**Background**

Fitters who set valve clearances, bearing play and machine slides need to measure gaps of a few hundredths of a millimetre. Blades this thin crease and rust when they lie loose in a toolbox. We need a pocket feeler gauge: a set of thin measuring blades that fold into their own holder.

**Goals**

- Blades from 0.02 to 0.10 mm in steps of 0.01 mm, each within 0.004 mm of its nominal thickness.
- Blades can be used singly or together, at any angle up to straight out from the holder's end.
- At least 50 mm of blade stands clear of the holder. Blades must enter slots 13 mm wide.
- A blade bent to a 20 mm radius springs back flat.
- A bare thumb can start the closed blades out of the holder.
- Bare fingers lock and release the blades. A locked blade keeps its angle while it is pushed into a gap and drawn out.
- The user can change a damaged blade without tools.

**Constraints**

- Closed, the set fits a pouch pocket of 90 x 15 x 10 mm, with the blades' edges covered except where the thumb needs them.
- Mass: 25 g at most.
- Fingers can apply up to 0.4 N m of twist. The lock must need no more than this, and must withstand it.
- A 50 N pinch on the middle of the closed holder leaves no lasting set.
- Use is indoors, with oily or damp hands. Users wipe and oil the blades after work.
- Any screw thread is ISO metric coarse.
- Volume: 100,000 sets a year.

**Design reasoning**

## What the thin blades demand

The range and step call for nine blades, 0.54 mm thick in all. The thinnest is limp foil, so the holder must protect it, and no locking twist may reach it. The forces are small: 0.4 N m from the fingers and a 50 N pinch on the holder.

Bending a 0.10 mm blade to a 20 mm radius stresses its skin to E·t/2R = 205,000 x 0.10/40, about 510 MPa. Soft steel strip would stay bent, so the blades are hardened spring steel.

## One pivot and a folded strip

All nine blades turn on one screw at the end of the holder, so any of them can be laid together.

The holder could be two flat plates with a spacer and a second fastening at the far end. That adds pieces only to join the plates. One strip folded back on itself does the same work, and its legs also spring apart when the lock is slackened.

Legs parallel to the stack would need a fold of 0.27 mm inside radius. In 0.91 mm strip the outer skin would stretch by t/(2R + t) = 0.91/1.45, or 63%. I open the fold to 1.47 mm inside radius, which brings the stretch down to 24%. The legs then run together toward the pivot, each at 1.1 degrees, and lie flat on the stack from their free ends to 7 mm past the pivot.

## Reach and closed length

Each blade is 70 mm long and 11.5 mm wide, with its hole 6 mm from the root. The tip is 64 mm from the pivot, so 57.5 mm stands clear when the blade points straight out. Closed, the tip stops 7.1 mm short of the inside of the fold. The sheath is 6.5 + 64 + 7.1 + 0.9 = 78.5 mm long and 12.3 mm wide, which covers a squarely closed blade by 0.4 mm at each long edge and 0.5 mm at the root. The play at the pivot can reach (4.15 - 4)/2 + (4.6 - 4)/2 = 0.375 mm, which would bare roots flush with the legs' ends, or long edges only 0.25 mm inside.

The two thickest blades lie outermost in the stack: 0.09 mm at the rear, then 0.08 down to 0.02 mm, with 0.10 mm on top. The foils are covered from both sides.

## Strip thick enough for a pinch

I take a leg as a beam held at the pivot pad and the fold, 62.5 mm apart. A 50 N pinch at its middle gives 50 x 62.5/8 = 390 N mm. The section modulus is 12.3 x 0.91²/6 = 1.70 mm³, so the stress is 230 MPa. With the nut's draw added I estimate about 300 MPa, against a yield of 345 MPa for unhardened 420 stainless. Under the same pinch, strip of 0.7 mm would bend about 0.9 mm, enough to press on the blades. Strip of 1.5 mm would add about 8 g and take the set past 25 g.

## Getting a thumb on the blades

Both legs have an arc-shaped notch in the same edge, 4.5 mm deep, about 14 mm long at its rounded mouth and centred 16.5 mm from the pivot. It bares 4.1 mm of the closed blades. A thumb that reaches the bottom turns them about 15 degrees, which carries the tips some 16 mm sideways. Further from the pivot, the same push would turn them less.

## A lock that never twists a foil

A rivet would give a fixed drag and no way to change a blade. I use an M4 x 0.7 screw from the rear and a knurled nut on the front. The nut seats on the front leg, which the fold keeps from turning.

The screw must not turn with the nut. A stud fixed in the rear leg would do that, but it would bar the way of blades sliding in between the legs. Instead, a 4.2 mm square neck slips into a 4.35 mm square hole in the rear leg. It is 0.8 mm high in 0.91 mm strip, so it never touches the stack.

At 0.2 N m, half of what fingers can give, the clamp is T/(0.2d) = 0.2/(0.2 x 0.004) = 250 N. With an assumed friction of 0.12 at 3 mm radius, a blade's two faces hold 2 x 0.12 x 250 x 3 = 180 N mm. Even all nine blades together buckle edgewise at about 0.9 N at the tip, or 56 N mm about the pivot, so under a push at the tip the lock outlasts the blades. At 0.4 N m the clamp is 500 N, and the thread's 8.78 mm² carries 57 MPa in tension. If the whole twist reached its core, 16T/(πd³), with d here 3.34 mm, would add 55 MPa of shear, about 110 MPa combined, against a yield of at least 240 MPa for low-carbon steel screws.

## Keeping foils off the thread

A foil would drop into a thread groove and tear. The shank is therefore plain, 4 mm across, to 2.4 mm from the head, which is 0.95 mm above the rear leg and stack together. The blade holes are 4.15 mm. With the nut a full turn back (0.7 mm), every blade is still on the plain shank. Beyond it, a short cone leads a stray blade back.

The nut has a recess 1.1 mm deep, so its thread starts 0.36 mm above the start of the screw's thread and it seats on the leg. That leaves 3.1 mm of engaged thread.

The head is 1.2 mm high, level with the fold, so the set lies flat. Overall height is 1.2 + 7.5 = 8.7 mm to the screw's tip. A 6 mm nut with as much tip showing would pass 10 mm.

## Making 100,000 sets

**Blades.** One outline serves all nine. Those of 0.05 mm and up are blanked from hardened strip rolled to thickness, with no later heat treatment or plating to change it. I plan on a press that takes strip down to 0.05 mm, so the 0.02, 0.03 and 0.04 mm blades are blanked 0.04 mm thicker and ground 0.02 mm on each face. A shop with a foil press could blank them directly.

**Sheath.** It is pierced and blanked in a progressive die, folded over a mandrel, tumbled and passivated. The die wants one thickness, rounded corners and holes well away from the fold. The front hole is 4.6 mm, to absorb the fold's tolerance.

**Screw.** It is cold headed from C10C steel with its neck formed in the die, then thread rolled and nickel plated.

**Nut.** It is turned, knurled, tapped and parted off from C360 brass bar in one run, on a lathe with a second spindle for the parted end, then nickel plated.

No finished parts are bought; strip, wire and bar are.

## Putting it together

The sheath leaves the die with its legs 1.3 mm apart at the pivot. It lies in a nest, rear leg down. The oiled blades slide in from the side one by one, 0.09 mm first and 0.10 mm last. The screw goes in from the rear until its neck slips into the square hole, and the nut runs down on the front. Closing the legs at the pivot takes about 3EIδ/L³ = 0.5 N each. Nothing is pressed, so no press load reaches the foils.

## Check against the brief

- **Thickness within 0.004 mm:** to be tested. All blades are specified to 0.003 mm. On the three ground ones that is close to the best that grinding holds, so first samples must prove it.
- **Single or combined use, any angle:** met. The tips clear the fold by 7.1 mm, so blades can swing right round.
- **50 mm clear, 13 mm slot:** met with the blade straight out or square to the holder, at 57.5 mm clear or more and 11.5 mm wide. At small angles the legs hide more of the blade: at the edge without the notch, below about 26 degrees from closed, 6.15/sin 26° = 14 mm or more of its middle line is hidden, and the 50 mm is missed; over the blade's full width it is missed below about 46 degrees. The buyer has still to be asked whether it is needed there; if so, the blades must be longer, which narrows this range but can't end it.
- **Springs back from 20 mm radius:** met, at 510 MPa in the thickest blade, against a yield above 1,000 MPa for hardened spring strip.
- **Thumb start:** to be tested by hand.
- **Finger lock within 0.4 N m:** to be tested with oiled blades. By calculation 0.2 N m is enough, and the screw withstands 0.4 N m.
- **Blade change without tools:** met. The nut comes off by hand and the screw slips out.
- **Pocket of 90 x 15 x 10 mm:** met, at 78.5 x 12.3 x 8.7 mm.
- **Covered edges:** missed in part. The long edges are covered only when the blades are closed squarely; a blade left 0.4 degrees out, or less with the play against it, shows at the tip. The roots lie 0.5 mm inside the legs' ends, so the 0.375 mm of play can't bare them. Before release the sheath needs a stop at its notched edge, near the fold, that squares even the 0.02 mm blade without creasing it, to be proved on a sample; the blades then can't swing right round, but still reach every angle up to straight out from the other edge. The stop's form has still to be worked out, as the legs reach only 0.4 mm past the blades' edges and the strip is 0.91 mm thick. The model has no stop yet.
- **25 g:** met. The specified mass is 21 g, of which the sheath is about 13 g.
- **50 N pinch:** to be tested; the estimate leaves a modest margin. A 100 N squeeze may leave a slight set.
- **Damp and oily hands:** not yet shown for the screw, as nickel guards steel only while unbroken; its thickness has to be set, and tested on the rubbing thread. The nut is brass and won't rust, but its knurl has to be tried with oily fingers. The sheath is to be tested, as 420 stainless resists rust less well unhardened. The blades are bare steel and rely on their oil.
- **ISO coarse thread:** met, M4 x 0.7.
- **100,000 a year:** to be tested. The processes suit the volume, but the rate of grinding 300,000 thin blades a year is unproved.

Two more points stay open. If the screw is pushed back with the nut a full turn slack, only 0.1 mm of its neck stays in the square hole. The neck's height tolerance and the rounding of the hole's edge could use that up, and have to be worked out before release. And nothing stops the nut from coming right off, which is the price of changing blades by hand. Whether the buyer takes a nut that can be lost, or wants it held captive, is still to be asked.

design.py (build123d, millimetres) builds the pieces and their assembly, and ends with product, the parts list, where each made piece names the folder of its shop programs. Its other words: bodies: what moves as one, the first standing still; joints: a tree, each at 0 in the pose drawn; after: joints that move first; holds_by: the pair that keeps a setting, or hand, or load; stops: copies that meet at the end of a range; order: each copy with the way it comes from, and how far; show: about six seconds of the product at work; stands: false if it is held, hung or bolted down; comes_out: pulls right out; yearly: how many are made in a year; spec: the ratings, loads, sizes and flows of such a product; tolerances: datums, sizes and fits that matter, by piece.

FILE: design.py
"""Feeler gauge: nine blades, 0.02 to 0.10 mm, clamped in a folded sheath by a knurled nut."""
from math import ceil, cos, radians, sin

from build123d import *


# Blades, from the rear leg up, the two stiffest outside: thickness, and degrees fanned out of the sheath
FAN = {0.09: 141, 0.08: 123.5, 0.07: 109, 0.06: 92.5, 0.05: 76.5, 0.04: 62, 0.03: 42, 0.02: 24.5, 0.10: 12}
STACK = sum(FAN)
FOIL_TOLERANCE = 0.003  # either way, on hardened foil that is rolled or ground to its thickness
# The press takes no foil under 0.05, so these are blanked thicker and ground on both faces
GROUND, GRIND_STOCK = (0.02, 0.03, 0.04), 0.02
BLADE_LENGTH, BLADE_WIDTH = 70, 11.5
TAIL = 6.5  # pivot to the legs' ends
ROOT = 6  # pivot to the blades' roots, which the play at the pivot can't bring past the legs' ends
END_R, CORNER_R = 9, 0.6  # the ends of blades and legs
PIVOT_HOLE = 4.15

# Sheath: one plain fold, left a little open, and drawn here as the tight nut holds it
STRIP, SHEATH_WIDTH = 0.91, 12.3
PAD = 7  # nut and screw head hold the legs flat on the stack this far from the pivot
FLEX_R, SPLAY = 5, 1.1  # from there each leg springs outward by so many degrees, in one short arc
LEG = 62.5  # straight from there to the fold
FREE_GAP = 1.3  # between the legs at the pivot, with the nut off
NOTCH_X, NOTCH_R, NOTCH_DEPTH = 16.5, 7, 4.5  # the rear leg has the same notch
SQUARE_HOLE, SQUARE_R = 4.35, 0.5  # in the rear leg
FRONT_HOLE = 4.6  # wide enough for the fold's tolerance
FOLD_R = (STACK / 2 + (FLEX_R + STRIP) * (1 - cos(radians(SPLAY))) + LEG * sin(radians(SPLAY))) / cos(radians(SPLAY))

# Screw, ISO metric M4 x 0.7
THREAD, PITCH = 4, 0.7
SCREW_LENGTH, TIP_CHAMFER, TIP_CROWN = 7.5, 0.5, 0.2
HEAD_D, HEAD_R = 8, 0.4
HEAD_H = FOLD_R - STACK / 2  # level with the fold, so that the set lies flat
NECK, NECK_H = SQUARE_HOLE - 0.15, 0.8  # square: it slips into the rear leg and keeps the screw from turning
JOURNAL = 2.4  # plain shank through the front leg: the blades stay on it with the nut a full turn slack
BLANK_D = 3.49  # rolls to class 6g with its nickel
CONE_H = 0.5  # leads the blades from the thread's run-out on to the journal
THREAD_START = JOURNAL + PITCH

# Nut, ISO metric M4 x 0.7
NUT_D, NUT_H, RIM_R, NUT_CHAMFER = 10.5, 4.5, 0.8, 0.4
COUNTERSINK = 4.6
RECESS_D, RECESS_H = 4.6, 1.1  # clears the journal and the thread's run-out
TEETH, KNURL_DEPTH = 52, 0.25

# Heights above the table
MID_Z = FOLD_R + STRIP
SCREW_Z = MID_Z - STACK / 2 - STRIP
NUT_Z = MID_Z + STACK / 2 + STRIP


def arc_ended_strip(start, end, width):
    """A strip along x whose ends are shallow arcs."""
    with BuildSketch() as strip:
        with Locations(((start + end) / 2, 0)):
            SlotOverall(end - start, 2 * END_R)
            Rectangle(2 * (end - start), width, mode=Mode.INTERSECT)
        fillet(strip.vertices(), CORNER_R)
    return strip.sketch


def leg_outline(end):
    """A leg with its thumb notch, from the pivot's end to x = end."""
    with BuildSketch() as leg:
        add(arc_ended_strip(-TAIL, end, SHEATH_WIDTH))
        with Locations((NOTCH_X, NOTCH_DEPTH - NOTCH_R - SHEATH_WIDTH / 2)):
            Circle(NOTCH_R, mode=Mode.SUBTRACT)
        fillet(leg.vertices(Select.LAST), CORNER_R)
    return leg.sketch


def make_blade(thickness):
    with BuildPart() as blade:
        with BuildSketch():
            add(arc_ended_strip(-ROOT, BLADE_LENGTH - ROOT, BLADE_WIDTH))
            Circle(PIVOT_HOLE / 2, mode=Mode.SUBTRACT)
        extrude(amount=thickness)
    return blade.part


def make_sheath():
    with BuildPart() as sheath:
        with BuildSketch(Plane.XZ):
            with BuildLine():
                for r in (0, STRIP):  # inner and outer face of the front leg and half the fold
                    pad = Line((-TAIL - STRIP, STACK / 2 + r), (PAD, STACK / 2 + r))
                    bend = JernArc(pad @ 1, pad % 1, FLEX_R + STRIP - r, SPLAY)
                    leg = PolarLine(bend @ 1, LEG, SPLAY)
                    JernArc(leg @ 1, leg % 1, FOLD_R + r, -90 - SPLAY)
                Line(pad @ 0, pad @ 0 - (0, STRIP))
                Line(*vertices().group_by(Axis.Y)[0])
            make_face()
            mirror(about=Plane.XZ)
        extrude(amount=SHEATH_WIDTH, both=True)
        extrude(leg_outline(2 * LEG), amount=2 * FOLD_R, both=True, mode=Mode.INTERSECT)
        with BuildSketch():
            Circle(FRONT_HOLE / 2)
        extrude(amount=2 * FOLD_R, mode=Mode.SUBTRACT)
        with BuildSketch():
            RectangleRounded(SQUARE_HOLE, SQUARE_HOLE, SQUARE_R)
        extrude(amount=-2 * FOLD_R, mode=Mode.SUBTRACT)
    return sheath.part


def make_screw():
    tip = SCREW_LENGTH - TIP_CROWN
    with BuildPart() as screw:
        with BuildSketch(Plane.XZ) as profile:
            with BuildLine():
                side = Polyline((0, SCREW_LENGTH), (0, -HEAD_H), (HEAD_D / 2, -HEAD_H), (HEAD_D / 2, 0), (THREAD / 2, 0),
                                (THREAD / 2, JOURNAL), (BLANK_D / 2, JOURNAL + CONE_H), (BLANK_D / 2, THREAD_START),
                                (THREAD / 2, THREAD_START), (THREAD / 2, tip - TIP_CHAMFER), (THREAD / 2 - TIP_CHAMFER, tip))
                TangentArc(side @ 0, side @ 1, tangent=(1, 0))
            make_face()
            fillet(profile.vertices().group_by(Axis.X)[-1], HEAD_R)
        revolve(axis=Axis.Z)
        with BuildSketch():
            RectangleRounded(NECK, NECK, SQUARE_R)
        extrude(amount=NECK_H)
    return screw.part


def make_nut():
    with BuildPart() as nut:
        with BuildSketch(Plane.XZ) as profile:
            Rectangle(NUT_D / 2, NUT_H, align=Align.MIN)
            bottom, top = profile.vertices().group_by(Axis.X)[-1].sort_by(Axis.Y)
            chamfer(bottom, NUT_CHAMFER)
            fillet(top, RIM_R)
            Rectangle(RECESS_D / 2, RECESS_H, align=Align.MIN, mode=Mode.SUBTRACT)
        revolve(axis=Axis.Z)
        with Locations((0, 0, NUT_H)):
            CounterSinkHole(THREAD / 2, COUNTERSINK / 2, counter_sink_angle=90)
        with BuildSketch():
            with PolarLocations(NUT_D / 2, TEETH):
                RegularPolygon(KNURL_DEPTH, 4)
        extrude(amount=NUT_H, mode=Mode.SUBTRACT)
    return nut.part


def blade_place(thickness):
    """Each blade lies on those before it."""
    below = list(FAN)[:list(FAN).index(thickness)]
    return Location((0, 0, SCREW_Z + STRIP + sum(below)), (0, 0, -FAN[thickness]))


if __name__ == "__main__":
    assembly = Compound(children=[
        Location((0, 0, MID_Z)) * make_sheath(),  # Sheath-1
        Location((0, 0, SCREW_Z)) * make_screw(),  # Pivot screw-1
        Location((0, 0, NUT_Z)) * make_nut(),  # Knurled nut-1
        blade_place(0.09) * make_blade(0.09),  # Blade 0.09-1
        blade_place(0.08) * make_blade(0.08),  # Blade 0.08-1
        blade_place(0.07) * make_blade(0.07),  # Blade 0.07-1
        blade_place(0.06) * make_blade(0.06),  # Blade 0.06-1
        blade_place(0.05) * make_blade(0.05),  # Blade 0.05-1
        blade_place(0.04) * make_blade(0.04),  # Blade 0.04-1
        blade_place(0.03) * make_blade(0.03),  # Blade 0.03-1
        blade_place(0.02) * make_blade(0.02),  # Blade 0.02-1
        blade_place(0.10) * make_blade(0.10),  # Blade 0.10-1
    ])

BLADES = {f"Blade {t:.2f}": t for t in FAN}
PIVOT = {"at": [0, 0, MID_Z], "axis": [0, 0, 1]}
SLACK = 90  # a quarter turn of the nut frees the blades
NUT_OFF = 360 * ceil((SCREW_Z + SCREW_LENGTH - NUT_Z) / PITCH)

product = {
    "name": "Feeler gauge, nine blades, 0.02 to 0.10 mm",
    "yearly": 100000,
    "pieces": {
        "Sheath": {"folder": "sheath", "material": "stainless steel 420", "finish": "stainless steel"},
        "Pivot screw": {"folder": "pivot_screw", "material": "cold-heading steel C10C", "finish": "nickel", "threads": [
            {"male": True, "d": THREAD, "pitch": PITCH, "from": [0, 0, THREAD_START], "to": [0, 0, SCREW_LENGTH]}]},
        "Knurled nut": {"folder": "knurled_nut", "material": "brass C360", "finish": "nickel", "threads": [
            {"male": False, "d": THREAD, "pitch": PITCH, "from": [0, 0, RECESS_H], "to": [0, 0, NUT_H]}]},
        **{name: {"folder": f"blade_{round(100 * t):03}", "material": "spring steel", "finish": "steel"}
           for name, t in BLADES.items()},
    },
    "bodies": {"sheath": ["Sheath-1"], "screw": ["Pivot screw-1"], "nut": ["Knurled nut-1"],
               **{name: [f"{name}-1"] for name in BLADES}},
    "joints": [
        # With the nut a turn slack the screw can be pushed back by one pitch, its neck still in the square hole
        {"name": "screw", "type": "slide", "on": "sheath", "moves": "screw", **PIVOT, "range": [-PITCH, 0],
         "after": {"nut": 360}, "holds_by": ["Knurled nut-1", "Sheath-1"]},
        {"name": "nut", "type": "screw", "on": "screw", "moves": "nut", **PIVOT, "pitch": PITCH, "range": [0, NUT_OFF],
         "comes_out": True},
        # Each blade is held by friction on both its faces, as nut and screw head squeeze the legs on the stack
        *[{"name": name, "type": "hinge", "on": "sheath", "moves": name, **PIVOT, "after": {"nut": SLACK},
           "holds_by": ["Knurled nut-1", "Sheath-1"]} for name in BLADES],
    ],
    "stops": [{"joint": "nut", "at": 0, "between": ["Knurled nut-1", "Sheath-1"]},
              {"joint": "screw", "at": 0, "between": ["Pivot screw-1", "Sheath-1"]},
              {"joint": "screw", "at": -PITCH, "between": ["Knurled nut-1", "Sheath-1"]}],
    "order": [
        {"put": ["Sheath-1"]},
        # The sheath lies in a nest; the blades slide between its open legs one by one, each on to the last
        *[{"put": [f"{name}-1"], "from": [0, -1, 0], "travel": 20} for name in BLADES],
        {"put": ["Pivot screw-1"], "from": [0, 0, -1], "travel": 10},
        {"put": ["Knurled nut-1"], "from": [0, 0, 1], "travel": 10},
    ],
    # The ground blades are held to their thickness from the under face
    "tolerances": {name: {"datums": [[BLADE_LENGTH / 2, 0, 0]],
                          "features": [{"at": [BLADE_LENGTH / 2, 0, t], "place": FOIL_TOLERANCE}]}
                   for name, t in BLADES.items() if t in GROUND},
    "spec": {"grams": 21, "loads": [{"joint": "nut", "newton_metres": 0.4}]},
    "stands": False,  # held by the sheath in use; it lies on a table only when put down
    "show": [
        {"move": {"nut": SLACK}, "seconds": 0.6},
        {"move": {name: FAN[t] for name, t in BLADES.items()}, "seconds": 1.4},
        {"move": {"Blade 0.05": FAN[0.05] - 180}, "seconds": 1.2},
        {"move": {"nut": 0}, "seconds": 0.6},
        {"move": {"nut": SLACK}, "seconds": 0.6},
        {"move": {name: 0 for name in BLADES}, "seconds": 1.4},
        {"move": {"nut": 0}, "seconds": 0.6},
    ],
}
